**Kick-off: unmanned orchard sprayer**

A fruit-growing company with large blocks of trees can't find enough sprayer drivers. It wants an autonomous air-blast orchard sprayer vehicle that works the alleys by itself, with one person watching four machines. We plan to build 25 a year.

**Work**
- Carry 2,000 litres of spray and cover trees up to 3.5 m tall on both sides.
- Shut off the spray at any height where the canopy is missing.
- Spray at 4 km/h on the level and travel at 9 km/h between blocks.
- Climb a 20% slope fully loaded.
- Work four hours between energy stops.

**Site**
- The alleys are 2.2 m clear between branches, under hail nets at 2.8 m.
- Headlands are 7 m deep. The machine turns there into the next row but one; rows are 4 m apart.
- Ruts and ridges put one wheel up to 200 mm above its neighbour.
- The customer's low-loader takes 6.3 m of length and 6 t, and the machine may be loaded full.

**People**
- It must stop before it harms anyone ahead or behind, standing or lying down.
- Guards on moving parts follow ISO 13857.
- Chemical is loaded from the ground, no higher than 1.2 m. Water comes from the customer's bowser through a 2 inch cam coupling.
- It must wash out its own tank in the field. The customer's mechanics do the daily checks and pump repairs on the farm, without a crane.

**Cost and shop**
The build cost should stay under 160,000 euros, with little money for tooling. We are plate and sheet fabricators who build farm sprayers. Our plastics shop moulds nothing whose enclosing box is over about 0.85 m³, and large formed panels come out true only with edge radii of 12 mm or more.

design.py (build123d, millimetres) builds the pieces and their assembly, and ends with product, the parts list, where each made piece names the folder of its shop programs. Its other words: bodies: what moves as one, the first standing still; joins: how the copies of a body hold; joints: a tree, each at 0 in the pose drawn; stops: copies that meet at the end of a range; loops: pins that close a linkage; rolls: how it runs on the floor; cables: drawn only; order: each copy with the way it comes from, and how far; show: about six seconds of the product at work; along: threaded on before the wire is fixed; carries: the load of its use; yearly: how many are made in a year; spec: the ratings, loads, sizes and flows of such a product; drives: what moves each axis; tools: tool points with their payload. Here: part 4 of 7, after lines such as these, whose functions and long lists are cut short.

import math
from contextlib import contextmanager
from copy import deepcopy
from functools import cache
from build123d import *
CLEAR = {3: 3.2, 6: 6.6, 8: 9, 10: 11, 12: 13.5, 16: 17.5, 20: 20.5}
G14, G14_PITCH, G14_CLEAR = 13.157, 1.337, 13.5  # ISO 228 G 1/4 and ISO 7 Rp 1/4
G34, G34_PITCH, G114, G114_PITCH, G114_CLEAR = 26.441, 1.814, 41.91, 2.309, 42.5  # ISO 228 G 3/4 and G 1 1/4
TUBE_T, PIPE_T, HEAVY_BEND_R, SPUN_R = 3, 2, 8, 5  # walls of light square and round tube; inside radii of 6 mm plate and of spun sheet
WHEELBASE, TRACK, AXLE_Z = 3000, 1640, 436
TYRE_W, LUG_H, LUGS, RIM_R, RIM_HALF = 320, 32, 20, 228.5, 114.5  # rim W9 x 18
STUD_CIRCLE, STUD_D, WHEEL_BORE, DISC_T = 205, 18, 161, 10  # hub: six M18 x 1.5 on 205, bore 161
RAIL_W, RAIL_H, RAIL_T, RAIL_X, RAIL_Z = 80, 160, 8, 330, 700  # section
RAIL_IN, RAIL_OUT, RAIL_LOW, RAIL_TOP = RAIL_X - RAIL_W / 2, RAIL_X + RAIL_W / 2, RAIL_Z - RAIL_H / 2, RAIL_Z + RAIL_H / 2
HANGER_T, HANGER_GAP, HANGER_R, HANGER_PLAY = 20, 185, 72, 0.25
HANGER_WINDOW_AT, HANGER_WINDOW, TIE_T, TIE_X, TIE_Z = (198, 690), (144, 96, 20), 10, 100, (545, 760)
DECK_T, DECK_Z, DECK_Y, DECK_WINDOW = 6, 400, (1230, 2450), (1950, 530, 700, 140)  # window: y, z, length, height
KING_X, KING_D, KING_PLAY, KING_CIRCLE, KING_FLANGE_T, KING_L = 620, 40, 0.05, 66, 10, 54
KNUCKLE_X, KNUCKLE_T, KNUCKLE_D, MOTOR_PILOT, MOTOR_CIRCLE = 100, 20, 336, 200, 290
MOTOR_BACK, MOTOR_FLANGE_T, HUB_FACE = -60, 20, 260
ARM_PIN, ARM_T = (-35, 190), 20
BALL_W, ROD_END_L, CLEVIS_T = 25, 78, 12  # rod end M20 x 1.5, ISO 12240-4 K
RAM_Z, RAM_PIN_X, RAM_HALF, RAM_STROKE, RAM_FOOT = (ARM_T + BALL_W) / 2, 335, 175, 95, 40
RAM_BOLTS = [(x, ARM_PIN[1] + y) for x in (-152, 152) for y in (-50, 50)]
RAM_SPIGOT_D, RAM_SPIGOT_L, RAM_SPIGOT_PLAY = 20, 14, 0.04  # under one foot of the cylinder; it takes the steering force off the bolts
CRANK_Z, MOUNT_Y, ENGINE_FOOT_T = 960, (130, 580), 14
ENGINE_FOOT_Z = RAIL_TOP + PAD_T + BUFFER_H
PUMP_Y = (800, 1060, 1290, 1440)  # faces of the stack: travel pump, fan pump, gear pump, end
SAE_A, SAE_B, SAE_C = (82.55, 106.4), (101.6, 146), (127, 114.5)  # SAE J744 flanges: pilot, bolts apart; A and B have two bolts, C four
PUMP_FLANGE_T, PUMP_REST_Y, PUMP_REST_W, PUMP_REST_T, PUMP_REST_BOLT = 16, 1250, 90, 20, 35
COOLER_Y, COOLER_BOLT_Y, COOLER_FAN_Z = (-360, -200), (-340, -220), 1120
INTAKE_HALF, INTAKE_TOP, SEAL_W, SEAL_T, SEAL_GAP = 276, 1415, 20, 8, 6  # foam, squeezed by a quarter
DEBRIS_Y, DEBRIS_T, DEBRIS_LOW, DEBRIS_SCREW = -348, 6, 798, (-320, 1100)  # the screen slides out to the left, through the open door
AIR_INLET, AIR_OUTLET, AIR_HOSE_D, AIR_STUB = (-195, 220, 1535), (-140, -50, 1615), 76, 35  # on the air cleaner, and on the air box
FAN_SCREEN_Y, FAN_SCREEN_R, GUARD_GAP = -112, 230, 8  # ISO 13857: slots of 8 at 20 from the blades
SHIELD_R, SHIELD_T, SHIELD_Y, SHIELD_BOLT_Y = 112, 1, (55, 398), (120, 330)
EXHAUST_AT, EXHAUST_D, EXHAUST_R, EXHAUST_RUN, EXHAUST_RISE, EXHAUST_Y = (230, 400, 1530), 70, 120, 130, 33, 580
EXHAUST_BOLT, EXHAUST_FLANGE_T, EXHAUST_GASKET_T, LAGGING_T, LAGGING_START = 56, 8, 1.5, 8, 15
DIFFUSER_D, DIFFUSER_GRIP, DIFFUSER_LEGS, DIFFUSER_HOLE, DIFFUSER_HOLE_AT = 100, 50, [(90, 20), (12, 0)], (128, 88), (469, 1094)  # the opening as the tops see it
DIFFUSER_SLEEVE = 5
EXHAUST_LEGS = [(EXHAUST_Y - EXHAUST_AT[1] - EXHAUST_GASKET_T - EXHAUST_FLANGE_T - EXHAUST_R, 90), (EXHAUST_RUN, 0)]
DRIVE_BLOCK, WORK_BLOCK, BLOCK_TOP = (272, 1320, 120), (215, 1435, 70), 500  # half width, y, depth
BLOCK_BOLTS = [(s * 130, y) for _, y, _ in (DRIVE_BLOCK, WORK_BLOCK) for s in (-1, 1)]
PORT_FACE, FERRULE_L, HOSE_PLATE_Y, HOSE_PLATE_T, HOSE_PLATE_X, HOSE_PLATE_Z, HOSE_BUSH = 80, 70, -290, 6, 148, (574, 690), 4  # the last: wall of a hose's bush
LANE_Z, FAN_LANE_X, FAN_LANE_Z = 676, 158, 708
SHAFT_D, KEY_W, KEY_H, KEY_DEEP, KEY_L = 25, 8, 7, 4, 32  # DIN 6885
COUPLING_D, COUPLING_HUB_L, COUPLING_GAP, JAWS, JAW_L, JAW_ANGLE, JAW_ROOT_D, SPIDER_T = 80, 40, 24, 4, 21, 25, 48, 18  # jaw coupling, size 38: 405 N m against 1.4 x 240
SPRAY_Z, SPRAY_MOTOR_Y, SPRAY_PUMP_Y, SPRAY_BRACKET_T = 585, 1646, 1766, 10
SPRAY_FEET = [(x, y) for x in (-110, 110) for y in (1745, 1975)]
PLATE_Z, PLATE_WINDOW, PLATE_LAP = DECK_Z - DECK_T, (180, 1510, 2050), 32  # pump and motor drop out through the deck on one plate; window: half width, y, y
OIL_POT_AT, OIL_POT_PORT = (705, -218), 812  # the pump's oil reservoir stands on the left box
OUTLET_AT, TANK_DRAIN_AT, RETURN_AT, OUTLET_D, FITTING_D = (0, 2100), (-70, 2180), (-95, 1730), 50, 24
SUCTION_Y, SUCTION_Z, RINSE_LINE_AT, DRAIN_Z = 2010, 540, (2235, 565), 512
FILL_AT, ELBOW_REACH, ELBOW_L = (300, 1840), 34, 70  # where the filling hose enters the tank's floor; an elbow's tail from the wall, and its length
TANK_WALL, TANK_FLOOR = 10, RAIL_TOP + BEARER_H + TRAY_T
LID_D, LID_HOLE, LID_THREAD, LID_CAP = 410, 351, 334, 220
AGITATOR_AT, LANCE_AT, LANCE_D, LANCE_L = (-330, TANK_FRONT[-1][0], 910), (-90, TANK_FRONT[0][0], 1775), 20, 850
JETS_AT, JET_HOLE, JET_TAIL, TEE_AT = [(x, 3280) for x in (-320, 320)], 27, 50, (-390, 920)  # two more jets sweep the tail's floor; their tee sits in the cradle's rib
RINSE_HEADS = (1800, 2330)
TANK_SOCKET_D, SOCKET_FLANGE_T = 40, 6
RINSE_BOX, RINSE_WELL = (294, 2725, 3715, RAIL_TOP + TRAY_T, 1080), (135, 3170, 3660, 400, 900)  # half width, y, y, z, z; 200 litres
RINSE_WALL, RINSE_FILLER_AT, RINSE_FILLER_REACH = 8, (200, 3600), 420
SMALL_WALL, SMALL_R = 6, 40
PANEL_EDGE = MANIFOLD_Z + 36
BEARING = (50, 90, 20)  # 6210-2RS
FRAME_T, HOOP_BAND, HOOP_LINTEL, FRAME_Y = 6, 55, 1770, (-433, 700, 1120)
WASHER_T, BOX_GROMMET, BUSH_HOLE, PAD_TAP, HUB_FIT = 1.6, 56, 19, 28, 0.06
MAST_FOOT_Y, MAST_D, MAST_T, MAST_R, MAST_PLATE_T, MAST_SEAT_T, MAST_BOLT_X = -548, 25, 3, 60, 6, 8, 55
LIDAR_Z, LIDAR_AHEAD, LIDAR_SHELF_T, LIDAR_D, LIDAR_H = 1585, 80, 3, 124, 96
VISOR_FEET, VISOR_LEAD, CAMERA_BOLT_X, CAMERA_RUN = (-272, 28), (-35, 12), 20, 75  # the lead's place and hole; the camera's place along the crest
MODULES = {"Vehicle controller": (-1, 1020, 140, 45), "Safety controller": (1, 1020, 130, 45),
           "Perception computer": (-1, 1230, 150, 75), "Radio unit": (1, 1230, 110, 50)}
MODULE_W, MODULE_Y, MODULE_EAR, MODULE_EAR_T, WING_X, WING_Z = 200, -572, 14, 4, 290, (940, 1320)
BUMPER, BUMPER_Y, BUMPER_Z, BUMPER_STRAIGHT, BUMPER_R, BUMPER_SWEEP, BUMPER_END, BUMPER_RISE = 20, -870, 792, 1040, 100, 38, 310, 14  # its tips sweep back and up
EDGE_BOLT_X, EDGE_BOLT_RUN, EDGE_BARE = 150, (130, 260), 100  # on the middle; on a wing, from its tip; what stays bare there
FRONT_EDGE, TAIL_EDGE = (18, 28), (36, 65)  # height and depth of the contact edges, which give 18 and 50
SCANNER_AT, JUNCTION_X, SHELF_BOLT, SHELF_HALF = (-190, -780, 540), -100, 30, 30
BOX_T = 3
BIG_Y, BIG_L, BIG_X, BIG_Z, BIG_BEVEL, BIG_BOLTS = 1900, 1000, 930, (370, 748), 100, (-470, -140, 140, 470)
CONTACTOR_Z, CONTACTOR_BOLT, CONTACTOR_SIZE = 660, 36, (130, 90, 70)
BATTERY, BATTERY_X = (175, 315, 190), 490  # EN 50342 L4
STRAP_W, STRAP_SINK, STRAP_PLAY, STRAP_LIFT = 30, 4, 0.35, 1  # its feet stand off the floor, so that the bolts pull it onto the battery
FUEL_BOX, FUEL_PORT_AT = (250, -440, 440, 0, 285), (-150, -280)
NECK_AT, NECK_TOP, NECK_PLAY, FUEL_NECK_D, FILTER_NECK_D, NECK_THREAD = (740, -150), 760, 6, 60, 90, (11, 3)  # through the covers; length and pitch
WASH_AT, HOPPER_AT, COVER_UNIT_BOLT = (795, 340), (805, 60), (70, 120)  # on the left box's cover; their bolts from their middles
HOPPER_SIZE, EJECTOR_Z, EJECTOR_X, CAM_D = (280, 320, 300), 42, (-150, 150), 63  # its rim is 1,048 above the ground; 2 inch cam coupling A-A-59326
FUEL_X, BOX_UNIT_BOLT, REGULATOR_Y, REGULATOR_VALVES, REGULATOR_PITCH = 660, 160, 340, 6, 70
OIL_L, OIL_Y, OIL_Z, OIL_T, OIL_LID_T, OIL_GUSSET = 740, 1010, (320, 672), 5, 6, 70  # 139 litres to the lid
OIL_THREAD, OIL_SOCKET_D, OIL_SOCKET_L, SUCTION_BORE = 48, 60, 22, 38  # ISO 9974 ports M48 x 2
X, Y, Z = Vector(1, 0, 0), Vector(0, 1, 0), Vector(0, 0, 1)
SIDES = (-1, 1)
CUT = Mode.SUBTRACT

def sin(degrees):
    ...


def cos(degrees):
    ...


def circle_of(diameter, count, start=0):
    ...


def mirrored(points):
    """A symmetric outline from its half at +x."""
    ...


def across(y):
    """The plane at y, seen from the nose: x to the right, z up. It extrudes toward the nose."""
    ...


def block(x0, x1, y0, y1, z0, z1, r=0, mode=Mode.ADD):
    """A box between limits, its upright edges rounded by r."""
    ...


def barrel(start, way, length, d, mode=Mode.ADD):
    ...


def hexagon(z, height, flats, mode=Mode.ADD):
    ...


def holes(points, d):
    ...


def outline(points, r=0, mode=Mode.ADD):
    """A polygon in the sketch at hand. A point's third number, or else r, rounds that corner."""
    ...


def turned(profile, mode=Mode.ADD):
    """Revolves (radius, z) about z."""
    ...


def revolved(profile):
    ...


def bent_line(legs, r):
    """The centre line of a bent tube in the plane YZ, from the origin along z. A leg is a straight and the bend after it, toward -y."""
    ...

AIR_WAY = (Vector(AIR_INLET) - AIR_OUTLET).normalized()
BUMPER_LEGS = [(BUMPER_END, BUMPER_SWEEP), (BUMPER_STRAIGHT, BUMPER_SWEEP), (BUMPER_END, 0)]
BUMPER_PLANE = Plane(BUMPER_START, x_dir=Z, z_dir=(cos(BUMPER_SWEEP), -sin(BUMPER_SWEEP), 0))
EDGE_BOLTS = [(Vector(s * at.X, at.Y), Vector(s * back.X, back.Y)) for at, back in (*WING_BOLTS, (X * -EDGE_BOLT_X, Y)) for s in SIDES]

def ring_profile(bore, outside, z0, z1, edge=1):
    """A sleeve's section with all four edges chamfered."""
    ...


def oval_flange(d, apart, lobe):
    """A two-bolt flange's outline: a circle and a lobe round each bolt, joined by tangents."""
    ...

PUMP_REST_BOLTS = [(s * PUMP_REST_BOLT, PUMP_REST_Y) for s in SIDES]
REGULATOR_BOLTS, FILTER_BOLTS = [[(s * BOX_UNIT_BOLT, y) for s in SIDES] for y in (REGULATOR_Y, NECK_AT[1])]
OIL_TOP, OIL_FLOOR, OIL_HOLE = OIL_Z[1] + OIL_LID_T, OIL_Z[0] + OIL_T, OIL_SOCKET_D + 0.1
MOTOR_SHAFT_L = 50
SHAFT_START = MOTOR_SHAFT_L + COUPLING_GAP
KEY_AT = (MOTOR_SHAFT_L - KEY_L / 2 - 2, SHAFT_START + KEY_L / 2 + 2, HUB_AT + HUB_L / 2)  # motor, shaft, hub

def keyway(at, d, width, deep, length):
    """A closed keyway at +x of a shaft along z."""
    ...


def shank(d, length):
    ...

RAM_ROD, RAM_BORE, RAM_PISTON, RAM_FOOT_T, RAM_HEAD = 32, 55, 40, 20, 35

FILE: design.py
def make_cylinder_case():
    """Lies along x about its rod."""
    with BuildPart() as case:
        barrel((-RAM_HALF, 0, 0), X, 2 * RAM_HALF, RAM_BORE + 11)
        for x in (RAM_BOLTS[0][0], RAM_BOLTS[2][0]):
            block(x - 23, x + 23, -RAM_HEAD, RAM_HEAD, -RAM_FOOT, RAM_HEAD)
            block(x - 23, x + 23, -66, 66, -RAM_FOOT, RAM_FOOT_T - RAM_FOOT, 10)
        barrel((RAM_BOLTS[0][0], 0, -RAM_FOOT), -Z, RAM_SPIGOT_L, RAM_SPIGOT_D - RAM_SPIGOT_PLAY)
        chamfer(case.edges().group_by(Axis.Z)[0], 1)
        block(-60, 60, -14, 14, 20, 48, 6)  # position sensor
        for x, y in RAM_BOLTS:
            barrel((x, y - ARM_PIN[1], -RAM_FOOT), Z, RAM_FOOT_T, CLEAR[12], CUT)
        barrel((-RAM_STROKE - RAM_PISTON / 2, 0, 0), X, 2 * RAM_STROKE + RAM_PISTON, RAM_BORE, CUT)
        barrel((-RAM_HALF, 0, 0), X, 2 * RAM_HALF, RAM_ROD + 0.1, CUT)
    return case.part


def make_cylinder_rod():
    jaw = BALL_W / 2 + CLEVIS_T
    with BuildPart() as rod:
        barrel((45 - RAM_PIN_X, 0, 0), X, 2 * RAM_PIN_X - 90, RAM_ROD)
        barrel((-RAM_PISTON / 2, 0, 0), X, RAM_PISTON, RAM_BORE - 0.1)
        for s in SIDES:
            block(s * (RAM_PIN_X - 48), s * (RAM_PIN_X + 25), -25, 25, -jaw, jaw, 12)
            block(s * (RAM_PIN_X - 29), s * (RAM_PIN_X + 25), -25, 25, -BALL_W / 2, BALL_W / 2, mode=CUT)
            barrel((s * RAM_PIN_X, 0, -jaw), Z, 2 * jaw, CLEAR[20], CUT)
    return rod.part


MOTOR_SEAT = KNUCKLE_X + KNUCKLE_T
WHEEL_X = TRACK / 2 - KING_X
STUD_L = 36


def make_wheel_motor_case():
    """Along z, measured from the kingpin; the brake at the back, and the ports on a flat of its flank, away from the track rod."""
    flange, r = MOTOR_SEAT + MOTOR_FLANGE_T, MOTOR_PILOT / 2
    with BuildPart() as case:
        turned([(0, MOTOR_BACK), (r - 20, MOTOR_BACK), (r - 6, MOTOR_BACK + 14), (r - 6, 30), (r - 2, 34), (r - 2, KNUCKLE_X), (r, KNUCKLE_X + 2), (r, MOTOR_SEAT), (KNUCKLE_D / 2, MOTOR_SEAT),
                (KNUCKLE_D / 2, flange), (118, flange), (118, 205), (90, HUB_FACE - 22), (40.05, HUB_FACE - 22), (40.05, MOTOR_SEAT), (0, MOTOR_SEAT)])
        for x, y in circle_of(MOTOR_CIRCLE, 6, 30):
            barrel((x, y, MOTOR_SEAT), Z, MOTOR_FLANGE_T, CLEAR[16], CUT)
        block(-r, -PORT_FACE, -r, r, MOTOR_BACK, 28, mode=CUT)
    return case.part


def make_wheel_motor_hub():
    with BuildPart() as hub:
        turned([(0, MOTOR_SEAT + 0.2), (40, MOTOR_SEAT + 0.2), (40, HUB_FACE - 21.8), (122, HUB_FACE - 21.8), (122, HUB_FACE), (WHEEL_BORE / 2 - 0.1, HUB_FACE),
                (WHEEL_BORE / 2 - 0.1, HUB_FACE + 14), (WHEEL_BORE / 2 - 3, HUB_FACE + 18), (50, HUB_FACE + 18), (44, HUB_FACE + 30), (0, HUB_FACE + 30)])
        for x, y in circle_of(STUD_CIRCLE, 6):
            barrel((x, y, HUB_FACE), Z, STUD_L, STUD_D)
    return hub.part


def make_rim():
    """Along z, with its outer side at +z."""
    r, w, disc = RIM_R, RIM_HALF, HUB_FACE - WHEEL_X
    bed = [(r + 25, w + 12), (r + 25, w + 3), (r + 20, w), (r, w), (r, w - 32), (r - 20, w - 48)]
    back = [(r - 25, w - 45), (r - 5, w - 29), (r - 5, w + 5), (r + 20, w + 5), (r + 20, w + 12)]
    with BuildPart() as rim:
        turned([*bed, *[(a, -z) for a, z in bed[::-1]], *[(a, -z) for a, z in back[::-1]], *back])
        turned([(WHEEL_BORE / 2, disc), (135, disc), (r - 30, 10), (r - 24, 10), (r - 24, 19), (139, disc + DISC_T), (WHEEL_BORE / 2, disc + DISC_T)])
        for x, y in circle_of(STUD_CIRCLE, 6):
            barrel((x, y, disc), Z, DISC_T, STUD_D + 1.5, CUT)
        barrel((r - 16, 0, w - 42), (-1, 0, 1.4), 42, 9)  # valve
    return rim.part


def make_tyre():
    """Along x; at the top the bars point to the nose."""
    r, w, half, base = RIM_R, RIM_HALF, TYRE_W / 2, AXLE_Z - LUG_H
    wall = [(r, w), (r + 20, w), (r + 25, w + 2), (r + 34, w + 17), (r + 56, half - 12), (r + 84, half - 2), (r + 110, half), (base - 46, half - 4), (base - 22, half - 18), (base - 7, half - 50), (base, 50)]
    inside = [(base - 16, 50), (base - 32, half - 34), (r + 110, half - 14), (r + 60, half - 26), (r + 28, w - 16), (r, w - 20)]
    tread = [(base - 60, half - 8), (base - 34, half - 1), (AXLE_Z - 22, half - 1), (AXLE_Z - 8, half - 36), (AXLE_Z, 70), (AXLE_Z, -20), (base - 8, -20), (base - 8, 50), (base - 27, half - 26)]
    with BuildPart() as bar:
        turned(tread)
        with BuildSketch(Plane.YZ.offset(-250)):
            outline([(46, -16), (14, -18), (-44, 60), (-92, half), (-46, half), (-8, 72)])
        extrude(amount=-200, mode=Mode.INTERSECT)
    with BuildPart() as casing:
        turned([*wall, *[(a, -z) for a, z in wall[::-1]], *[(a, -z) for a, z in inside[::-1]], *inside])
        add([(bar.part.mirror(Plane.XY) if k % 2 else deepcopy(bar.part)).rotate(Axis.Z, 180 * k / LUGS) for k in range(2 * LUGS)])
    with BuildPart() as tyre:
        add(casing.part, rotation=(0, -90, 0))
    return tyre.part


# ---------------------------------------------------------------- bought engine and hydraulics

ENGINE_BOLTS = [(s * RAIL_X, y) for s in SIDES for y in MOUNT_Y]
WATER_PORTS, AIR_PORTS = [(-120, 1385), (140, 860)], [(225, 1330, 160), (-200, 1295, 150)]  # x, z, and y at the engine
STARTER_AT, ALTERNATOR_AT, FUEL_FILTER_AT, ECU_AT = (-225, 930), (-245, 1130), (222, 330), (-170, 420, 1080)
PUMP_FLANGES = (SAE_C, SAE_B, SAE_A)
FLANGE_SCREW, FLANGE_SHAFT = {SAE_A: (10, 30), SAE_B: (12, 40), SAE_C: (12, 40)}, {SAE_A: 19, SAE_B: 25, SAE_C: 32}
PUMP_BODY = ((100, 110), (90, 100), (55, 62))  # half width, half height
EXHAUST_SEAT = Plane(EXHAUST_AT, x_dir=(sin(EXHAUST_RISE), 0, -cos(EXHAUST_RISE)), z_dir=Y)
SHIELD_SEATS = {s: [(EXHAUST_AT[0] + s * SHIELD_R, y, EXHAUST_AT[2]) for y in SHIELD_BOLT_Y] for s in SIDES}
PULLEYS = (((0, CRANK_Z), 170), ((0, COOLER_FAN_Z), 130), (ALTERNATOR_AT, 70))
EXHAUST_BOLTS = [EXHAUST_SEAT.from_local_coords((s * EXHAUST_BOLT, 0)) for s in SIDES]


def flange_holes(flange, turn=0):
    return circle_of(flange[1] * math.sqrt(2), 4, 45) if flange == SAE_C else circle_of(flange[1], 2, turn)


def pump_pad(y, flange):
    """The recess, shaft socket and tapped holes that take the next pump."""
    barrel((0, y, CRANK_Z), -Y, 10, flange[0] + 0.05, CUT)
    barrel((0, y, CRANK_Z), -Y, 42, FLANGE_SHAFT[flange] + 0.05, CUT)
    for x, z in flange_holes(flange):
        barrel((x, y, CRANK_Z + z), -Y, PAD_TAP, FLANGE_SCREW[flange][0], CUT)


def sae_flange(plane, flange):
    """An SAE J744 flange behind the plane, with its pilot ahead of it."""
    pilot, apart = flange
    with BuildSketch(plane) as face:
        RectangleRounded(apart + 32, apart + 32, 16) if flange == SAE_C else oval_flange(pilot + 20, apart, 28)
        holes(flange_holes(flange), CLEAR[FLANGE_SCREW[flange][0]])
    extrude(face.sketch, amount=-PUMP_FLANGE_T)
    barrel(plane.origin, plane.z_dir, 8, pilot - 0.05)


def make_engine():
    (x, y, z), foot = EXHAUST_AT, ENGINE_FOOT_Z
    with BuildPart() as engine:
        block(-170, 170, 60, 660, 820, 1250, 25)
        block(-125, 125, 135, 640, 640, 820, 30)  # sump
        block(-150, 150, 60, 640, 1250, 1340, 20)  # head
        block(-95, 95, 80, 620, 1340, 1410, 30)  # rocker cover
        barrel((0, 660, CRANK_Z), Y, PUMP_Y[0] - 680, 420)  # flywheel housing, SAE 4
        barrel((0, 660, CRANK_Z), Y, PUMP_Y[0] - 660, 300)
        pump_pad(PUMP_Y[0], PUMP_FLANGES[0])
        for at, d in PULLEYS:
            barrel((at[0], 60, at[1]), -Y, 34, d)
        barrel((0, 60, COOLER_FAN_Z), -Y, 200, 70)  # the fan, on the water pump's shaft
        barrel((0, COOLER_Y[1] + 25, COOLER_FAN_Z), Y, 40, 150)
        for a in range(0, 360, 45):
            with Locations(Pos(0, COOLER_Y[1] + 45, COOLER_FAN_Z) * Rot(0, a, 0) * Pos(0, 0, 130) * Rot(0, 0, 22)):
                Box(90, 3, 150)
        barrel((ALTERNATOR_AT[0], 60, ALTERNATOR_AT[1]), Y, 170, 156)
        barrel((STARTER_AT[0], 300, STARTER_AT[1]), Y, 220, 116)
        barrel((*FUEL_FILTER_AT, 980), Z, 170, 108)
        barrel((205, 200, 900), Z, 130, 90)  # oil filter
        block(ECU_AT[0], ECU_AT[0] - 45, ECU_AT[1] - 100, ECU_AT[1] + 100, ECU_AT[2], ECU_AT[2] + 150, 10)
        barrel((x, y, z), -Y, 12, 150)  # exhaust filter, on the turbocharger
        barrel((x, y - 12, z), -Y, 320, 200)
        barrel((x - 20, 230, 1310), Z, 140, 80)
        barrel((x - 25, 160, 1300), Y, 170, 140)
        barrel((x, y, z), -Y, 40, EXHAUST_D - 2 * PIPE_T, CUT)
        for at in EXHAUST_BOLTS:
            barrel(at, -Y, 16, 8, CUT)
        for s, seats in SHIELD_SEATS.items():
            for at in seats:
                barrel(at, X * -s, 20, 18)
                barrel(at, X * -s, 14, 6, CUT)
        barrel((-210, AIR_INLET[1], 1510), Y, 380, 190)  # air cleaner
        barrel(Vector(AIR_INLET) - AIR_WAY * AIR_STUB, AIR_WAY, 2 * AIR_STUB, AIR_HOSE_D)
        barrel((-190, 480, 1290), Z, 160, 76)
        block(-230, -140, 150, 560, 1255, 1325, 20)
        for px, pz in WATER_PORTS:
            barrel((px, 100, pz - 14 * (pz > 1000)), -Y, 60, 76 if pz > 1000 else 56)
        for bx, by in ENGINE_BOLTS:
            block(bx * 0.5, bx + math.copysign(40, bx), by - 45, by + 45, foot, foot + ENGINE_FOOT_T, 12)
            block(bx * 0.5, bx * 0.8, by - 8, by + 8, foot, foot + 55)
            barrel((bx, by, foot), Z, ENGINE_FOOT_T, CLEAR[12], CUT)
    return engine.part


def make_engine_guard():
    """A closed cover over the belt, a sleeve round the fan's shaft, and a finger guard that shuts the back of the cooler's cowl."""
    (x, z), hub, t = ALTERNATOR_AT, Vector(0, FAN_SCREEN_Y, COOLER_FAN_Z), 2
    with BuildSketch() as cover:
        outline([(100, CRANK_Z - 100, 60), (100, COOLER_FAN_Z + 80, 60), (x - 50, COOLER_FAN_Z + 80, 40), (x - 50, z - 40, 40), (-95, CRANK_Z - 100, 60)])
    with BuildSketch() as room:
        offset(cover.sketch, amount=-t)
    with BuildSketch() as sector:
        for r in range(FAN_SCREEN_R - 6, 60, -GUARD_GAP - 3):
            Circle(r)
            Circle(r - GUARD_GAP, mode=CUT)
        outline([(4, 4), (FAN_SCREEN_R, 4), (FAN_SCREEN_R, FAN_SCREEN_R), (4, FAN_SCREEN_R)], mode=Mode.INTERSECT)
    with BuildPart() as guard:
        extrude(across(60) * cover.sketch, amount=46, dir=-Y)
        barrel(hub, Y, 16 - FAN_SCREEN_Y, 94)
        barrel(hub + Y * t, -Y, 14, 2 * FAN_SCREEN_R)
        extrude(across(60 - t) * room.sketch, amount=46 - 2 * t, dir=-Y, mode=CUT)
        barrel(hub, Y, 18 - FAN_SCREEN_Y, 94 - 2 * t, CUT)
        barrel(hub, -Y, 14, 2 * (FAN_SCREEN_R - t), CUT)
        for at, d in PULLEYS:
            barrel((at[0], 60, at[1]), -Y, t, d + 4, CUT)
        with BuildSketch(Plane(hub, z_dir=Y)):
            with PolarLocations(0, 4):
                add(sector.sketch)
        extrude(amount=t, mode=CUT)
    return guard.part


COOLER_TOP, COOLER_FOOT_T, COOLER_COLLAR_Y = 1440, 6, FRAME_Y[0] + FRAME_T / 2 + SEAL_GAP


def make_cooler():
    y0, y1 = COOLER_Y
    with BuildPart() as cooler:
        block(-RAIL_IN, RAIL_IN, y0 + 30, y1, RAIL_TOP + 10, COOLER_TOP, 12)
        for s in SIDES:
            block(s * (RAIL_IN - 8), s * (RAIL_IN + 6), y0, y1, RAIL_TOP, COOLER_TOP - 20)
            block(s * RAIL_IN, s * (RAIL_X + 24), y0, y1, RAIL_TOP, RAIL_TOP + COOLER_FOOT_T)
            for y in COOLER_BOLT_Y:
                barrel((s * RAIL_X, y, RAIL_TOP), Z, COOLER_FOOT_T, CLEAR[8], CUT)
        with BuildSketch(across(y0 + 30)):  # the core's fins
            with Locations((0, COOLER_FAN_Z)):
                with GridLocations(0, 40, 1, 14):
                    Rectangle(2 * RAIL_IN - 40, 22)
        extrude(amount=-8, mode=CUT)
        block(-INTAKE_HALF - SEAL_W, INTAKE_HALF + SEAL_W, COOLER_COLLAR_Y, y0 + 40, RAIL_TOP, INTAKE_TOP + SEAL_W)  # intake collar
        block(-INTAKE_HALF, INTAKE_HALF, COOLER_COLLAR_Y, y0 + 30, RAIL_TOP + 12, INTAKE_TOP, mode=CUT)
        side = INTAKE_HALF + SEAL_W
        block(-side, side, DEBRIS_Y - 6, DEBRIS_Y + DEBRIS_T + 6, RAIL_TOP + 10, DEBRIS_LOW)  # sill and slot of the debris screen
        block(-INTAKE_HALF - 6, side, DEBRIS_Y - 0.3, DEBRIS_Y + DEBRIS_T + 0.3, DEBRIS_LOW, INTAKE_TOP + 2.5, mode=CUT)
        barrel((side, *DEBRIS_SCREW), -X, 14, 6, CUT)
        block(side, side + 70, y1 - 86, y1, 1130, 1330, 10)  # expansion bottle, where the coolant is checked and topped up
        barrel((side + 35, y1 - 43, 1330), Z, 22, 50)
        barrel((0, y1, COOLER_FAN_Z), Y, 70, 460)  # cowl
        barrel((0, y1, COOLER_FAN_Z), Y, 70, 450, CUT)
        for x, z, *_ in (*WATER_PORTS, *AIR_PORTS):
            barrel((x, y1, z), Y, 30, 44)
        for s in SIDES:  # oil elbows
            block(s * (FAN_LANE_X - 24), s * (FAN_LANE_X + 24), y1 - 108, y1 - 60, FAN_LANE_Z - 24, RAIL_TOP + 10, 4)
        barrel((200, (y0 + y1) / 2, COOLER_TOP), Z, 26, 56)  # cap
    return cooler.part


def make_debris_screen():
    side, (y, z) = INTAKE_HALF + SEAL_W, DEBRIS_SCREW
    with BuildPart() as screen:
        with BuildSketch(across(DEBRIS_Y + DEBRIS_T)):
            outline([(-INTAKE_HALF - 5, DEBRIS_LOW), (side + 30, DEBRIS_LOW), (side + 30, INTAKE_TOP), (-INTAKE_HALF - 5, INTAKE_TOP)])
            with Locations((0, (DEBRIS_LOW + INTAKE_TOP) / 2)):
                with GridLocations(INTAKE_HALF - 6, 20, 2, 30):
                    Rectangle(INTAKE_HALF - 10, 18, mode=CUT)
        extrude(amount=DEBRIS_T)
        block(side, side + 3, DEBRIS_Y, y + 14, z - 20, z + 20)
        barrel((side, y, z), X, 3, CLEAR[6], CUT)
    return screen.part

def make_cooler_seal():
    """Stuck on the collar; the bulkhead squeezes it."""
    with BuildPart() as seal:
        with BuildSketch(across(COOLER_COLLAR_Y)):
            outline(mirrored([(INTAKE_HALF + SEAL_W, RAIL_TOP + 16), (INTAKE_HALF + SEAL_W, INTAKE_TOP + SEAL_W)]))
            outline(mirrored([(INTAKE_HALF, RAIL_TOP), (INTAKE_HALF, INTAKE_TOP)]), mode=CUT)
        extrude(amount=SEAL_T)
    return seal.part


def make_lagging():
    """Wound on the pipe from its flange's bolts to the diffuser's clamp."""
    (first, bend), (last, _) = EXHAUST_LEGS
    with BuildPart() as tape:
        with BuildSketch(Plane.XY.offset(LAGGING_START)):
            Circle(EXHAUST_D / 2 + LAGGING_T)
            Circle(EXHAUST_D / 2 - 0.3, mode=CUT)
        sweep(path=Pos(0, 0, LAGGING_START) * bent_line([(first - LAGGING_START, bend), (last - DIFFUSER_GRIP - 5, 0)], EXHAUST_R))
    return tape.part


def make_diffuser():
    """The jet draws air through its open outer tube, which turns the gas upward, and is sleeved where it passes the hood. The pipe ends at z = 0."""
    with BuildPart() as tip:
        with BuildSketch(Plane.XY.offset(-20)):
            Circle(DIFFUSER_D / 2)
            Circle(DIFFUSER_D / 2 - 1.5, mode=CUT)
        sweep(path=Pos(0, 0, -20) * bent_line(DIFFUSER_LEGS, EXHAUST_R))
        turned([(DIFFUSER_D / 2 - 1, -18), (DIFFUSER_D / 2 + DIFFUSER_SLEEVE, -18), (DIFFUSER_D / 2 + DIFFUSER_SLEEVE, 78), (DIFFUSER_D / 2 - 1, 78)])
        for a in (30, 150, 270):
            barrel((0, 0, -5), (cos(a), sin(a), 0), DIFFUSER_D / 2 - 1, 10)
        barrel((0, 0, -DIFFUSER_GRIP), Z, 2 * DIFFUSER_GRIP + 20, EXHAUST_D + 4)
        barrel((0, 0, -DIFFUSER_GRIP), Z, 2 * DIFFUSER_GRIP + 20, EXHAUST_D, CUT)
    return tip.part


def pump(k):
    (y0, y1), (w, h) = PUMP_Y[k:k + 2], PUMP_BODY[k]
    with BuildPart() as unit:
        sae_flange(Plane((0, y0, CRANK_Z), x_dir=X, z_dir=-Y), PUMP_FLANGES[k])
        barrel((0, y0, CRANK_Z), -Y, 40, FLANGE_SHAFT[PUMP_FLANGES[k]])
        barrel((0, y0, CRANK_Z), Y, 80, PUMP_FLANGES[k][0] - 8)
        with BuildSketch(across(y1)):
            with Locations((0, CRANK_Z)):
                RectangleRounded(2 * w, 2 * h, 0.4 * w)
        extrude(amount=y1 - y0 - 78)
        if k < 2:
            block(-50, 50, y0 + 90, y0 + 170, CRANK_Z, CRANK_Z + h + 45, 8)  # control valve and coils
            barrel((-85, y0 + 130, CRANK_Z + h + 24), X, 170, 38)
            pump_pad(y1, PUMP_FLANGES[k + 1])
        for x, y in PUMP_REST_BOLTS if k == 1 else ():
            barrel((x, y, CRANK_Z - h), Z, 18, 10, CUT)
    return unit.part


def valve_block(half, y, depth):
    with BuildPart() as unit:
        block(-half, half, y - depth / 2, y + depth / 2, DECK_Z, BLOCK_TOP, 5)
        for x in (-100, -35, 35, 100):  # cartridge valves
            barrel((x, y, DECK_Z + 45), -Y if y == DRIVE_BLOCK[1] else Y, depth / 2 + 45, 36)
        for x, _ in BLOCK_BOLTS[:2]:
            barrel((x, y, DECK_Z), Z, 20, 10, CUT)
    return unit.part


MOTOR_L = {SAE_A: 125, SAE_B: 190}


def motor_case(flange):
    """Its face lies at z = 0, and its shaft points along z."""
    neck, r = flange[0] / 2 - 6, flange[1] / 2 - 14.5
    with BuildPart() as case:
        sae_flange(Plane.XY, flange)
        turned([(0, 0), (neck, 0), (neck, -60), (r, -70), (r, 4 - MOTOR_L[flange]), (r - 4, -MOTOR_L[flange]), (0, -MOTOR_L[flange])])
        barrel((0, 0, 8), -Z, 68, SHAFT_D + 0.05, CUT)
        barrel((0, 0, -20), -Z, 30, 40, CUT)
    return case.part


def make_motor_shaft():
    with BuildPart() as shaft:
        turned([(0, -59), (12.49, -59), (12.49, -49.9), (19.9, -49.9), (19.9, -20.1), (12.49, -20.1), (12.49, MOTOR_SHAFT_L - 1), (11.5, MOTOR_SHAFT_L), (0, MOTOR_SHAFT_L)])
        keyway(KEY_AT[0], SHAFT_D, KEY_W, KEY_DEEP, KEY_L)
    return shaft.part


def jaw_sectors(count, start, angle):
    with BuildSketch() as sector:
        Circle(COUPLING_D / 2 - 0.5)
        Circle(JAW_ROOT_D / 2, mode=CUT)
        outline([(0, 0), *[(COUPLING_D * cos(angle / 2), s * COUPLING_D * sin(angle / 2)) for s in SIDES]], mode=Mode.INTERSECT)
    with PolarLocations(0, count, start):
        add(sector.sketch)


def make_coupling_hub():
    """Its face lies at z = 0, flush with the shaft's end, and its jaws point along z."""
    with BuildPart() as hub:
        with BuildSketch(Plane.XY.rotated((0, 0, 180))):
            Circle(COUPLING_D / 2)
            holes([(0, 0)], SHAFT_D)
        extrude(amount=-COUPLING_HUB_L)
        with BuildSketch():
            jaw_sectors(JAWS, 90 / JAWS, JAW_ANGLE)
        extrude(amount=JAW_L)
        block(0, SHAFT_D / 2 + KEY_H - KEY_DEEP + 0.3, -KEY_W / 2 - 0.02, KEY_W / 2 + 0.02, -COUPLING_HUB_L, 0, mode=CUT)
        barrel((0, 0, -COUPLING_HUB_L / 2), X, COUPLING_D, 8, CUT)
    return hub.part


def make_spider():
    """Lies about z = 0; its ring keeps it in the middle between the hubs."""
    with BuildPart() as spider:
        with BuildSketch():
            jaw_sectors(2 * JAWS, 0, 180 / JAWS - JAW_ANGLE)
        extrude(amount=SPIDER_T / 2, both=True)
        turned([(JAW_ROOT_D / 2 - 5, -COUPLING_GAP / 2), (JAW_ROOT_D / 2, -COUPLING_GAP / 2), (JAW_ROOT_D / 2, COUPLING_GAP / 2), (JAW_ROOT_D / 2 - 5, COUPLING_GAP / 2)])
    return spider.part


def bearing_ring(inner):
    bore, outside, width = BEARING
    seat, track, play = (bore / 2, 1, 0) if inner else (outside / 2, -1, 0.02)
    half = [(seat, 1), (seat + track, 0), (bore / 2 + 6.5 + play, 0), (bore / 2 + 6.5 + play, 5 - play), (bore / 2 + 14 + play, 5 - play)]
    return revolved([*half, *[(r, width - z) for r, z in half[::-1]]])


def threaded_fitting(d, flats, reach, tail, bore):
    """A hose fitting or plug: its thread points to -z."""
    with BuildPart() as fitting:
        shank(d, reach)
        hexagon(0, 10, flats)
        if tail:
            barrel((0, 0, 10), Z, 26, tail)
            barrel((0, 0, -reach), Z, reach + 36, bore, CUT)
    return fitting.part


FILTER_PORT_Z, OIL_REACH, OIL_SWITCH_L = 805, 20, 180
DIP_L = OIL_Z[1] - OIL_Z[0] - 40


def make_oil_socket():
    return revolved(ring_profile(OIL_THREAD, OIL_SOCKET_D, -OIL_SOCKET_L, 0, 0.5))


def dip_fitting(tail, bore):
    """A hose stub whose tube ends under the oil's level."""
    with BuildPart() as fitting:
        add(threaded_fitting(OIL_THREAD, 55, OIL_REACH, tail, bore))
        turned([(bore / 2, -DIP_L), (bore / 2 + 2, -DIP_L), (bore / 2 + 2, -OIL_REACH), (bore / 2, -OIL_REACH)])
    return fitting.part


def make_oil_switch():
    with BuildPart() as switch:
        add(threaded_fitting(OIL_THREAD, 55, OIL_REACH, 0, 0))
        turned([(0, -OIL_SWITCH_L), (4, -OIL_SWITCH_L), (4, 20 - OIL_SWITCH_L), (18, 20 - OIL_SWITCH_L), (18, 50 - OIL_SWITCH_L), (4, 50 - OIL_SWITCH_L), (4, 10), (14, 10), (14, 36), (0, 36)])
    return switch.part


def make_sight_glass():
    with BuildPart() as glass:
        add(threaded_fitting(OIL_THREAD, 55, OIL_REACH, 0, 0))
        barrel((0, 0, 10), -Z, 3, 38, CUT)
        barrel((0, 0, 4), -Z, OIL_REACH + 4, 38, CUT)
    return glass.part


def make_return_filter():
    high = FILTER_PORT_Z - OIL_TOP
    with BuildPart() as unit:
        shank(OIL_THREAD, OIL_REACH)
        barrel((0, 0, 0), -Z, DIP_L, SUCTION_BORE)  # returns the oil below its level
        barrel((0, 0, 0), -Z, DIP_L, SUCTION_BORE - 4, CUT)
        hexagon(0, 14, 55)
        turned([(0, 14), (40, 14), (48, 22), (48, high + 25), (38, high + 35), (0, high + 35)])
    return unit.part


def make_filler_cap():
    with BuildPart() as cap:
        shank(OIL_THREAD, OIL_REACH)
        hexagon(0, 14, 55)
        turned([(0, 14), (36, 14), (38, 44), (30, 54), (0, 54)])
    return cap.part


# ---------------------------------------------------------------- bought spray parts

PUMP_HEAD_R, PUMP_AXIS_Y, PUMP_FOOT_T, PUMP_INLET_L, PUMP_NECK = 165, 1860, 12, 60, (100, 705)
DRAIN_SPOUT, WASH_SIZE, OIL_POT_D = 26, (200, 220, 350), 56
SPRAY_SHAFT = SPRAY_PUMP_Y - SPRAY_MOTOR_Y


def make_spray_pump_case():  # three diaphragm heads round an oil-bath crankcase
    centre, rear = Vector(0, PUMP_AXIS_Y, SPRAY_Z), 2 * PUMP_AXIS_Y - SPRAY_PUMP_Y
    with BuildPart() as case:
        barrel((0, SPRAY_PUMP_Y, SPRAY_Z), Y, rear - SPRAY_PUMP_Y, 110)
        barrel((0, SPRAY_PUMP_Y + 30, SPRAY_Z), Y, rear - SPRAY_PUMP_Y - 60, 190)
        for a in (90, 210, 330):
            way = Vector(cos(a), 0, sin(a))
            barrel(centre, way, PUMP_HEAD_R - 45, 110)
            barrel(centre + way * (PUMP_HEAD_R - 50), way, 34, 140)
            barrel(centre + way * (PUMP_HEAD_R - 50), way, 50, 84)
            for s in SIDES:  # valve covers
                barrel(centre + way * (PUMP_HEAD_R - 60), Y * s, 92, 44)
        for y in (PUMP_AXIS_Y - 92, PUMP_AXIS_Y + 72):  # suction and delivery rings
            barrel((0, y, SPRAY_Z), Y, 20, 236)
        barrel((0, PUMP_AXIS_Y + 80, SUCTION_Z), Y, SUCTION_Y + 26 - PUMP_AXIS_Y - 80, 52)  # inlet elbow
        barrel((0, SUCTION_Y, SUCTION_Z), -X, PUMP_INLET_L, 46)
        barrel((PUMP_NECK[0], PUMP_AXIS_Y, PUMP_NECK[1]), -Z, 100, 40)  # neck for the hose to the oil reservoir
        for x, y in SPRAY_FEET[::2]:
            block(x - 20, x + 20, y - 20, SPRAY_FEET[1][1] + 20, PLATE_Z, PLATE_Z + PUMP_FOOT_T + 10, 6)
        for y in (PUMP_AXIS_Y - 92, PUMP_AXIS_Y + 80):
            block(-120, 120, y, y + 12, DECK_Z + 2, SPRAY_Z - 40)
        for x, y in SPRAY_FEET:
            barrel((x, y, PLATE_Z), Z, PUMP_FOOT_T + 10, 12, CUT)
        barrel((0, SPRAY_PUMP_Y, SPRAY_Z), Y, 200, SHAFT_D + 0.05, CUT)
        barrel((0, PUMP_AXIS_Y - 25, SPRAY_Z), Y, 50, 80, CUT)
    return case.part


def make_spray_pump_crank():  # along z from the motor's face
    middle = PUMP_AXIS_Y - SPRAY_MOTOR_Y
    with BuildPart() as crank:
        turned([(0, SHAFT_START), (11.5, SHAFT_START), (12.49, SHAFT_START + 1), (12.49, SPRAY_SHAFT + 199), (0, SPRAY_SHAFT + 199)])
        barrel((6, 0, middle - 24.9), Z, 49.8, 60)
        keyway(KEY_AT[1], SHAFT_D, KEY_W, KEY_DEEP, KEY_L)
    return crank.part


BOX_FLOOR, FILTER_Y, FILTER_PORT_X, FILTER_VALVE_X = BIG_Z[0] + BOX_T, BIG_Y - NECK_AT[1], 540, 600


def make_suction_filter():  # opens at the top; its motor valve takes from the tank or the rinse tank, or shuts
    bowl, port, valve = [x - FUEL_X for x in (NECK_AT[0], FILTER_PORT_X, FILTER_VALVE_X)]
    top, z = NECK_TOP - BOX_FLOOR, SUCTION_Z - BOX_FLOOR
    with BuildPart() as unit:
        block(-BOX_UNIT_BOLT - 20, BOX_UNIT_BOLT + 20, -35, 35, 0, 16, 12)
        with Locations((bowl, 0)):
            add(revolved([(0, 0), (50, 0), (62, 30), (62, top - 60), (FILTER_NECK_D / 2, top - 40), (FILTER_NECK_D / 2, top), (0, top)]))
        block(valve - 40, bowl, FILTER_Y - OUTLET_AT[1] - 30, FILTER_Y - SUCTION_Y + 30, z - 40, z + 50, 15)
        block(valve - 40, valve + 40, -75, 5, z + 50, z + 130, 10)  # the valve's motor
        for y in (OUTLET_AT[1], SUCTION_Y):
            barrel((port, FILTER_Y - y, z), X, 30, 46)
        rinse = Vector(valve, FILTER_Y - RINSE_LINE_AT[0], RINSE_LINE_AT[1] - BOX_FLOOR)
        barrel(rinse - Y * 23, Y, -rinse.Y, 46)  # elbow from the rinse tank
        barrel(rinse, -X, valve - port, 44)
        barrel((bowl, 0, top), -Z, top - 40, FILTER_NECK_D - 12, CUT)
        for x, _ in FILTER_BOLTS:
            barrel((x, 0, 0), Z, 16, 8, CUT)
    return unit.part


def make_drain_valve():
    """An angle valve that stands inside the box, under a hatch; its spout goes through the floor, and its hose tail points to -x."""
    high = DRAIN_Z - BOX_FLOOR
    with BuildPart() as valve:
        turned([(0, -DRAIN_SPOUT), (G114 / 2, -DRAIN_SPOUT), (G114 / 2, 0), (30, 0), (30, 10), (23, 16), (23, high - 36), (30, high - 30), (30, high + 24), (24, high + 30), (0, high + 30)])
        barrel((0, 0, high), -X, ELBOW_L, 38)
        barrel((0, 0, high), Z, 44, 16)
        block(-10, 10, -14, 90, high + 40, high + 48, 3)  # lever
        barrel((0, 0, -DRAIN_SPOUT), Z, DRAIN_SPOUT + high + 16, 32, CUT)
        barrel((0, 0, high), -X, ELBOW_L, 30, CUT)
    return valve.part


REGULATOR_X = [(k - (REGULATOR_VALVES - 1) / 2) * REGULATOR_PITCH for k in range(REGULATOR_VALVES)]
TWIN_PORT = 32  # the agitator's valve has a second outlet above the first


def make_regulator():  # a valve bank on tie rods
    with BuildPart() as unit:
        block(-BOX_UNIT_BOLT - 25, BOX_UNIT_BOLT + 25, -45, 45, 0, 18, 12)
        barrel((-REGULATOR_VALVES * REGULATOR_PITCH / 2, 0, 70), X, REGULATOR_VALVES * REGULATOR_PITCH, 64)
        for x in REGULATOR_X:
            block(x - 28, x + 28, -34, 34, 10, 110, 8)
            block(x - 30, x + 30, -42, 42, 110, 175, 12)
            barrel((x, 0, 60), Y, 70, 26)
        barrel((REGULATOR_X[1], 0, 60 + TWIN_PORT), Y, 70, 26)
        for s in SIDES:
            barrel((s * BOX_UNIT_BOLT, 0, 0), Z, 16, 8, CUT)
    return unit.part


def make_wash_tank():  # its tap reaches out over the box's edge
    width, length, height = WASH_SIZE
    with BuildPart() as unit:
        block(-width / 2, width / 2, -length / 2, length / 2, 0, height)
        fillet(unit.edges(), 20)
        barrel((30, 0, height), Z, 30, 70)
        barrel((width / 2, 0, 40), X, 64, 24)
        barrel((width / 2 + 50, 0, 66), -Z, 52, 18)
        for s in SIDES:
            barrel((0, s * COVER_UNIT_BOLT[0], 0), Z, 16, 8, CUT)
    return unit.part


EJECTOR_Y = FILL_AT[1] - BIG_Y - HOPPER_AT[1]


def hopper_bowl(wall):
    (width, length, top), sump_z = HOPPER_SIZE, EJECTOR_Z + 24 + 3 * wall
    with BuildPart() as bowl:
        with BuildSketch(Plane.XY.offset(sump_z)):
            with Locations((0, EJECTOR_Y)):
                RectangleRounded(76 - 2 * wall, 76 - 2 * wall, 30 - wall)
        for z in (sump_z + 45, top - 3 * wall):
            with BuildSketch(Plane.XY.offset(z)):
                RectangleRounded(width - 2 * wall, length - 2 * wall, 30 - wall)
        loft(ruled=True)
    return bowl.part


def make_hopper():
    """The tank is filled from the ground: water from the cam coupling at +x drives the ejector under the sump, which draws the concentrate along."""
    tail, mouth = EJECTOR_X
    with BuildPart() as unit:
        add(hopper_bowl(0))
        for s in SIDES:
            barrel((0, s * COVER_UNIT_BOLT[1], 0), Z, EJECTOR_Z + 75 if s > 0 else EJECTOR_Z, 40)
        barrel((tail, EJECTOR_Y, EJECTOR_Z), X, 50, 38)
        barrel((tail + 50, EJECTOR_Y, EJECTOR_Z), X, mouth - tail - 50, CAM_D)
        add(hopper_bowl(4), mode=CUT)
        barrel((0, 0, HOPPER_SIZE[2]), -Z, 14, LID_CAP, CUT)
        barrel((0, EJECTOR_Y, EJECTOR_Z), Z, 40, 26, CUT)
        barrel((tail, EJECTOR_Y, EJECTOR_Z), X, mouth - tail, 32, CUT)
        for s in SIDES:
            barrel((0, s * COVER_UNIT_BOLT[1], 0), Z, 14, 8, CUT)
    return unit.part


def make_fill_cap():
    """Its coupling ends at z = 0; two cam arms lock it."""
    with BuildPart() as cap:
        turned([(CAM_D / 2, -40), (CAM_D / 2 + 6, -40), (CAM_D / 2 + 6, 8, 4), (0, 8), (0, 0), (CAM_D / 2, 0)])
        for s in SIDES:
            block(s * (CAM_D / 2 + 3), s * (CAM_D / 2 + 15), -8, 8, -34, 22, 3)
    return cap.part


def make_oil_reservoir():  # its hose tail points to -x
    r, port = OIL_POT_D / 2, OIL_POT_PORT - BIG_Z[1]
    with BuildPart() as pot:
        turned([(0, 0), (18, 0), (18, port + 10), (r, port + 22), (r, port + 130), (r - 6, port + 136), (r - 6, port + 150), (0, port + 150)])
        barrel((0, 0, port), -X, r + 12, 16)
        barrel((0, 0, 0), Z, 16, 8, CUT)
    return pot.part


def make_lid_ring():
    r, thread = (LID_HOLE - 1) / 2, LID_THREAD / 2
    return revolved([(r, -16), (r, 0), (LID_D / 2, 0), (LID_D / 2, 8), (LID_D / 2 - 12, 16), (thread, 16), (thread, -10), (thread - 8, -10), (thread - 8, -16)])


def make_lid():
    r, thread = LID_HOLE / 2, LID_THREAD / 2
    with BuildPart() as lid:
        turned([(LID_CAP / 2, 36), (r - 10, 34), (r + 16, 28), (r + 18, 16), (thread, 16), (thread, -6), (LID_CAP / 2, -6)])
        for a in range(0, 360, 45):  # grips
            with Locations(Rot(0, 0, a)):
                with Locations((r - 16, 0, 36)):
                    Box(48, 12, 16)
    return lid.part


def make_lid_cap():
    """The small lid in the middle, with the breather."""
    r = LID_CAP / 2
    return revolved([(r, 24), (r, 36), (r + 14, 36), (r + 12, 46), (40, 50), (36, 58), (0, 58), (0, 24)])


def make_strainer():
    r = LID_THREAD / 2 - 0.5
    return revolved([(r, -10), (r, -6), (r - 12, -6), (r - 38, -247), (0, -247), (0, -250), (r - 35, -250), (r - 9, -10)])


def tank_fitting(hole, wall, tail):
    """Spin-welded into a tank's wall; its hose tail points along z."""
    return revolved([(hole / 2 - 0.05, -wall - 2), (hole / 2 - 0.05, 0), (hole / 2 + 12, 0), (hole / 2 + 12, 5), (tail / 2, 5), (tail / 2, 45), (tail / 2 - 3, 45), (tail / 2 - 3, -wall - 2)])


def make_tank_socket():
    """Spin-welded into a tank's wall, and tapped G 3/4."""
    r = TANK_SOCKET_D / 2 - 0.05
    return revolved([(G34 / 2, -TANK_WALL - 2), (r, -TANK_WALL - 2), (r, 0), (r + 12, 0), (r + 12, SOCKET_FLANGE_T), (G34 / 2, SOCKET_FLANGE_T)])


def make_tank_elbow():
    """Welded into a tank's wall; its tail for 38 mm hose points along x."""
    r, bore = OUTLET_D / 2 - 0.05, 32
    with BuildPart() as elbow:
        turned([(0, -TANK_WALL), (r, -TANK_WALL), (r, 0), (r + 12, 0), (r + 12, 5), (23, 5), (23, ELBOW_REACH + 22, 6), (0, ELBOW_REACH + 22)])
        barrel((0, 0, ELBOW_REACH), X, ELBOW_L, 38)
        barrel((0, 0, -TANK_WALL), Z, TANK_WALL + ELBOW_REACH + bore / 2 + 1, bore + 4, CUT)
        barrel((0, 0, ELBOW_REACH), X, ELBOW_L, bore, CUT)
    return elbow.part


def make_agitator():
    """A venturi jet that blows along the floor."""
    with BuildPart() as jet:
        add(threaded_fitting(G34, 32, 16, 16, 10))
        turned([(2, -16), (12, -16), (8, -50), (8, -80), (12, -150), (10, -150), (5, -80), (5, -50), (2, -40)])
        barrel((-12, 0, -60), X, 24, 8, CUT)
    return jet.part


def bulkhead_stub():
    """A flange on z = 0 over a G 3/4 thread, and a tail for the hose under it."""
    turned([(0, -JET_TAIL), (8, -JET_TAIL), (8, -24), (G34 / 2, -24), (G34 / 2, 0), (22, 0), (22, 6), (12, 6), (12, 48), (0, 48)])


def make_floor_jet():
    """An angled venturi jet: it stands on the inside of the floor, and blows along -y."""
    horn = revolved([(0, 0), (11, 0), (8, 40), (8, 70), (12, 140), (10, 140), (5, 70), (5, 40), (0, 30)])
    with BuildPart() as jet:
        bulkhead_stub()
        with Locations(Plane((0, 0, 35), z_dir=-Y)):
            add(horn)
        barrel((-12, -50, 35), X, 24, 8, CUT)
        barrel((0, 0, 35), -Y, 40, 4, CUT)
        barrel((0, 0, -JET_TAIL), Z, JET_TAIL + 42, 10, CUT)
    return jet.part


def make_hose_tee():
    """Its outlets point along z and x."""
    with BuildPart() as tee:
        bulkhead_stub()
        barrel((0, 0, 48), Z, 26, 16)
        barrel((0, 0, 35), X, 40, 16)
        barrel((0, 0, -JET_TAIL), Z, JET_TAIL + 74, 10, CUT)
        barrel((0, 0, 35), X, 40, 10, CUT)
    return tee.part


LANCE_PORTS = [LANCE_AT[1] - SOCKET_FLANGE_T - y for y in RINSE_HEADS]


def make_rinse_lance():
    """Reaches to the tank's middle; for each rinsing head an Rp 1/4 port looks along x."""
    r = LANCE_D / 2
    with BuildPart() as lance:
        add(threaded_fitting(G34, 32, 16, 16, 10))
        turned([(0, -LANCE_L), (r, -LANCE_L), (r, -16), (r - 1.5, -16), (r - 1.5, 3 - LANCE_L), (0, 3 - LANCE_L)])
        for z in LANCE_PORTS:
            turned([(4, z - 15), (r - 1, z - 15), (r - 1, z + 15), (4, z + 15)])
            barrel((3, 0, z), X, r, G14, CUT)
    return lance.part


def make_rinse_head():
    """Its thread points to -z; the water spins its slotted ball, whose fans reach all round."""
    with BuildPart() as head:
        shank(G14, 6)
        hexagon(0, 10, 19)
        turned([(0, 10), (8, 10), (8, 34), (16, 42), (16, 58), (8, 66), (0, 66)])
        barrel((0, 0, -6), Z, 62, 7, CUT)
        block(-1, 1, -16, 16, 44, 66, mode=CUT)
    return head.part


def sender(probe):
    """A level sender, with its plug on top."""
    return revolved([(0, -probe), (5, -probe), (5, -16), (8, -16), (8, 0), (32, 0), (32, 14), (24, 22), (4, 22), (4, 26), (0, 26)])


def rubber_bush(hole, tight, bore, length):
    """Hangs under z = 0."""
    return revolved(ring_profile(bore, hole + tight, -length, 0))


def grommet(hole, t, lip=4):
    """The sheet reaches from z = 0 down to -t."""
    bore, rim = hole / 2 - min(hole / 10, 4), hole / 2 + lip
    return revolved([(bore, -t - 2.2, 0.5), (rim, -t - 2.2, 0.9), (rim, -t), (hole / 2, -t), (hole / 2, 0), (rim, 0), (rim, 2.2, 0.9), (bore, 2.2, 0.5)])


def hose_bush(d):
    """A split bush: pressed into the hose plate, it grips its hose."""
    hole, t = d / 2 + HOSE_BUSH, HOSE_PLATE_T
    return revolved([(d / 2, -t), (hole + 0.2, -t), (hole + 0.2, 0), (hole + 3, 0), (hole + 3, 3, 1), (d / 2, 3)])


def make_window_trim():
    """Lines a hanger's window; the plate lies about z = 0."""
    width, height, r = HANGER_WINDOW
    with BuildPart() as trim:
        for grow, reach, mode in ((3, HANGER_T / 2 + 2, Mode.ADD), (3, HANGER_T / 2, CUT), (0, HANGER_T / 2, Mode.ADD), (-2, HANGER_T, CUT)):
            with BuildSketch() as face:
                RectangleRounded(width + 2 * grow, height + 2 * grow, r + grow)
            extrude(face.sketch, amount=reach, both=True, mode=mode)
    return trim.part


def washer(bore, outside, t=WASHER_T, edge=0):
    return revolved([(bore / 2, 0), (outside / 2, 0), (outside / 2, t, edge), (bore / 2, t)])


FUEL_NECK_L, FILLER_Z, FILLER_TOP = NECK_TOP - BOX_FLOOR - FUEL_BOX[4], PANEL_EDGE + OUTLET_D / 2 - RINSE_BOX[4], 110


def neck_foot(wall):
    r = OUTLET_D / 2 - 0.05
    turned([(0, -wall - 2), (r, -wall - 2), (r, 0), (r + 12, 0), (r + 12, 5), (0, 5)])


def make_fuel_neck():
    with BuildPart() as neck:
        neck_foot(SMALL_WALL)
        barrel((0, 0, 0), Z, FUEL_NECK_L, FUEL_NECK_D)
        barrel((0, 0, FUEL_NECK_L), -Z, FUEL_NECK_L + 20, OUTLET_D - 8, CUT)
    return neck.part


def make_filler_pipe():
    """Leads from the rinse tank's top out over the valve panel, beside the spray tank."""
    with BuildPart() as pipe:
        neck_foot(RINSE_WALL)
        for d, wall, mode in ((OUTLET_D, 0, Mode.ADD), (OUTLET_D - 8, 4, CUT)):
            barrel((0, 0, FILLER_Z + 30 - wall), -Z, FILLER_Z + 30 + 5 * wall, d + 10 * (not wall), mode)
            barrel((0, 0, FILLER_Z), X, RINSE_FILLER_REACH, d, mode)
            barrel((RINSE_FILLER_REACH, 0, FILLER_TOP), -Z, FILLER_TOP - FILLER_Z + 30 - wall, FUEL_NECK_D - 2 * wall, mode)
    return pipe.part


def screw_cap(d):
    """Its neck ends at z = 0."""
    return revolved([(d / 2, -NECK_THREAD[0]), (d / 2 + 7, -NECK_THREAD[0]), (d / 2 + 7, 10, 4), (0, 10), (0, 0), (d / 2, 0)])


VALVE_L, VALVE_FLATS, VALVE_TUBE, COIL_Z, COIL_D, COIL_L = 96, 22, 15, -48, 28, 36


def make_valve_body():
    """In line: its R 1/4 inlet points along z, and its push-in outlet down. With the coil slipped off, it unscrews on its own, 3 clear of the panel."""
    with BuildPart() as body:
        barrel((0, 0, 0), Z, 8, G14)
        hexagon(COIL_Z, -COIL_Z, VALVE_FLATS)
        barrel((0, 0, -VALVE_L), Z, VALVE_L + COIL_Z, VALVE_TUBE)  # core tube
        barrel((0, 0, -VALVE_L), Z, VALVE_L + 8, 5, CUT)
    return body.part


def make_valve_coil():
    """Its plug looks outward."""
    with BuildPart() as coil:
        barrel((0, 0, COIL_Z), -Z, COIL_L, COIL_D)
        block(0, COIL_D / 2 + 12, -9, 9, COIL_Z - 10, COIL_Z - 26, 2)
        barrel((0, 0, COIL_Z), -Z, COIL_L, VALVE_TUBE, CUT)
    return coil.part


NOZZLE_TAIL = 18


def make_nozzle():
    """Its thread and push-in inlet point to -z, and its tip to +x."""
    with BuildPart() as body:
        shank(G14, NOZZLE_TAIL)
        hexagon(0, 10, 19)
        barrel((0, 0, 10), Z, 58, 20)  # with the anti-drip valve at its end
        barrel((0, 0, 36), X, 22, 15)
        barrel((20, 0, 36), X, 14, 22)
        barrel((0, 0, -NOZZLE_TAIL), Z, NOZZLE_TAIL + 39, 6, CUT)
        barrel((0, 0, 36), X, 34, 3, CUT)
    return body.part


# ---------------------------------------------------------------- bought electrics

def cased(width, depth, height, bolts, r=8):
    """A plain case that stands on z = 0, with two M6 holes in its foot."""
    block(-width / 2, width / 2, -depth / 2, depth / 2, 0, height, r)
    for s in SIDES:
        barrel((s * bolts, 0, 0), Z, 14, 6, CUT)


def module(name):  # lies on z = 0, with its plugs toward -y
    width, (_, _, height, depth) = MODULE_W, MODULES[name]
    with BuildPart() as unit:
        block(-width / 2, width / 2, -height / 2, height / 2, 0, depth - 8, 8)
        with BuildSketch(Plane.XY.offset(depth - 8)):  # fins
            with GridLocations(14, 0, int(width / 14) - 1, 1):
                Rectangle(4, height - 20)
        extrude(amount=8)
        block(-width / 2 - 2 * MODULE_EAR, width / 2 + 2 * MODULE_EAR, -15, 15, 0, MODULE_EAR_T, 6)
        block(16 - width / 2, width / 2 - 16, -height / 2 - 12, 0, 8, 32, 3)
        for s in SIDES:
            barrel((s * (width / 2 + MODULE_EAR), 0, 0), Z, MODULE_EAR_T, CLEAR[6], CUT)
    return unit.part


TERMINAL = (55, 120, 18)


def make_battery():
    w, d, h = BATTERY
    with BuildPart() as battery:
        block(-w / 2, w / 2, -d / 2, d / 2, 0, h, 6)
        block(-STRAP_W / 2 - STRAP_PLAY, STRAP_W / 2 + STRAP_PLAY, -d / 2, d / 2, h - STRAP_SINK, h, mode=CUT)
        chamfer(battery.edges().filter_by(Axis.X).filter_by(lambda e: abs(e.center().Z - h + STRAP_SINK) < 0.1), 3)
        for s in SIDES:
            block(TERMINAL[0] - 28, w / 2, s * (TERMINAL[1] - 30), s * d / 2, h - TERMINAL[2], h, mode=CUT)
            barrel((TERMINAL[0], s * TERMINAL[1], h - TERMINAL[2]), Z, TERMINAL[2], 18)
    return battery.part


def make_fuse_box():
    with BuildPart() as unit:
        cased(180, 110, 60, 2 * SHELF_BOLT)
        block(-92, 92, -57, 57, 60, 80, 10)
    return unit.part


def make_contactor_box():
    with BuildPart() as unit:
        cased(*CONTACTOR_SIZE, CONTACTOR_BOLT)
    return unit.part


def make_junction_box():
    with BuildPart() as unit:
        cased(110, 100, 70, SHELF_BOLT)
    return unit.part


def make_scanner():
    with BuildPart() as unit:
        cased(110, 110, 48, SHELF_BOLT, 24)
        turned([(0, 48), (40, 48), (48, 92), (52, 92), (52, 104), (0, 104)])
    return unit.part


def make_lidar():
    r, h = LIDAR_D / 2, LIDAR_H
    with BuildPart() as unit:
        turned([(0, 0), (r, 0), (r, 22), (r - 4, 25), (r - 4, h - 31), (r, h - 28), (r, h, 20), (0, h)])
        for s in SIDES:
            barrel((s * SHELF_BOLT, 0, 0), Z, 14, 6, CUT)
    return unit.part


def make_camera():
    """Stands on its foot and looks along y."""
    with BuildPart() as unit:
        cased(60, 50, 44, CAMERA_BOLT_X, 6)
        barrel((0, 25, 26), Y, 22, 32)
    return unit.part


def aerial(profile):
    """Stands on a hollow M16 stud."""
    with BuildPart() as unit:
        shank(16, 16)
        turned(profile)
        barrel((0, 0, -16), Z, 16, 7, CUT)
    return unit.part


def make_satellite_antenna():
    return aerial([(0, 0), (48, 0), (88, 14, 16), (86, 80, 44), (40, 106, 70), (0, 106)])


def make_whip_antenna():
    return aerial([(0, 0), (42, 0), (40, 26), (14, 78), (4, 95), (2.5, 393), (0, 395)])


def make_beacon():
    return aerial([(0, 0), (32, 0), (32, 34), (28, 36), (27, 80), (18, 93), (0, 96)])


def make_mast_antenna():
    r = MAST_D / 2
    return revolved([(0, -30), (r - MAST_T, -30), (r - MAST_T + 0.2, -28), (r - MAST_T + 0.2, 0), (r, 0), (r, 30), (8, 44), (6, 90), (0, 92)])


LAMP_OUT, LAMP_D = 58, 84


def make_lamp_body():
    """Its bracket stands on z = 0, and it shines along x."""
    with BuildPart() as body:
        barrel((0, 0, 0), Z, 24, 26)
        with BuildSketch(Plane.YZ.offset(-26)):
            with Locations((0, LAMP_OUT)):
                RectangleRounded(LAMP_D, LAMP_D - 8, 14)
        extrude(amount=46)
        barrel((0, 0, 0), Z, 15, 8, CUT)
    return body.part


def make_lamp_lens():
    with BuildPart() as lens:
        with BuildSketch(Plane.YZ.offset(20)):
            with Locations((0, LAMP_OUT)):
                RectangleRounded(LAMP_D - 4, LAMP_D - 12, 12)
        extrude(amount=8)
    return lens.part


def edge_section(back, height, depth):
    outline(mirrored([(height / 2, back), (height / 2, back + depth, height / 2 - 2)]))

def make_safety_edge():
    start, wing = BUMPER_PLANE.offset(EDGE_BARE), BUMPER_END - EDGE_BARE
    with BuildPart() as edge:
        with BuildSketch(start):
            edge_section(BUMPER / 2, *FRONT_EDGE)
        sweep(path=start.from_local_coords(bent_line([(wing, BUMPER_SWEEP), BUMPER_LEGS[1], (wing, 0)], BUMPER_R)))
        for at, back in EDGE_BOLTS:
            barrel(at, -back, BUMPER / 2 + 8, 6, CUT)
    return edge.part
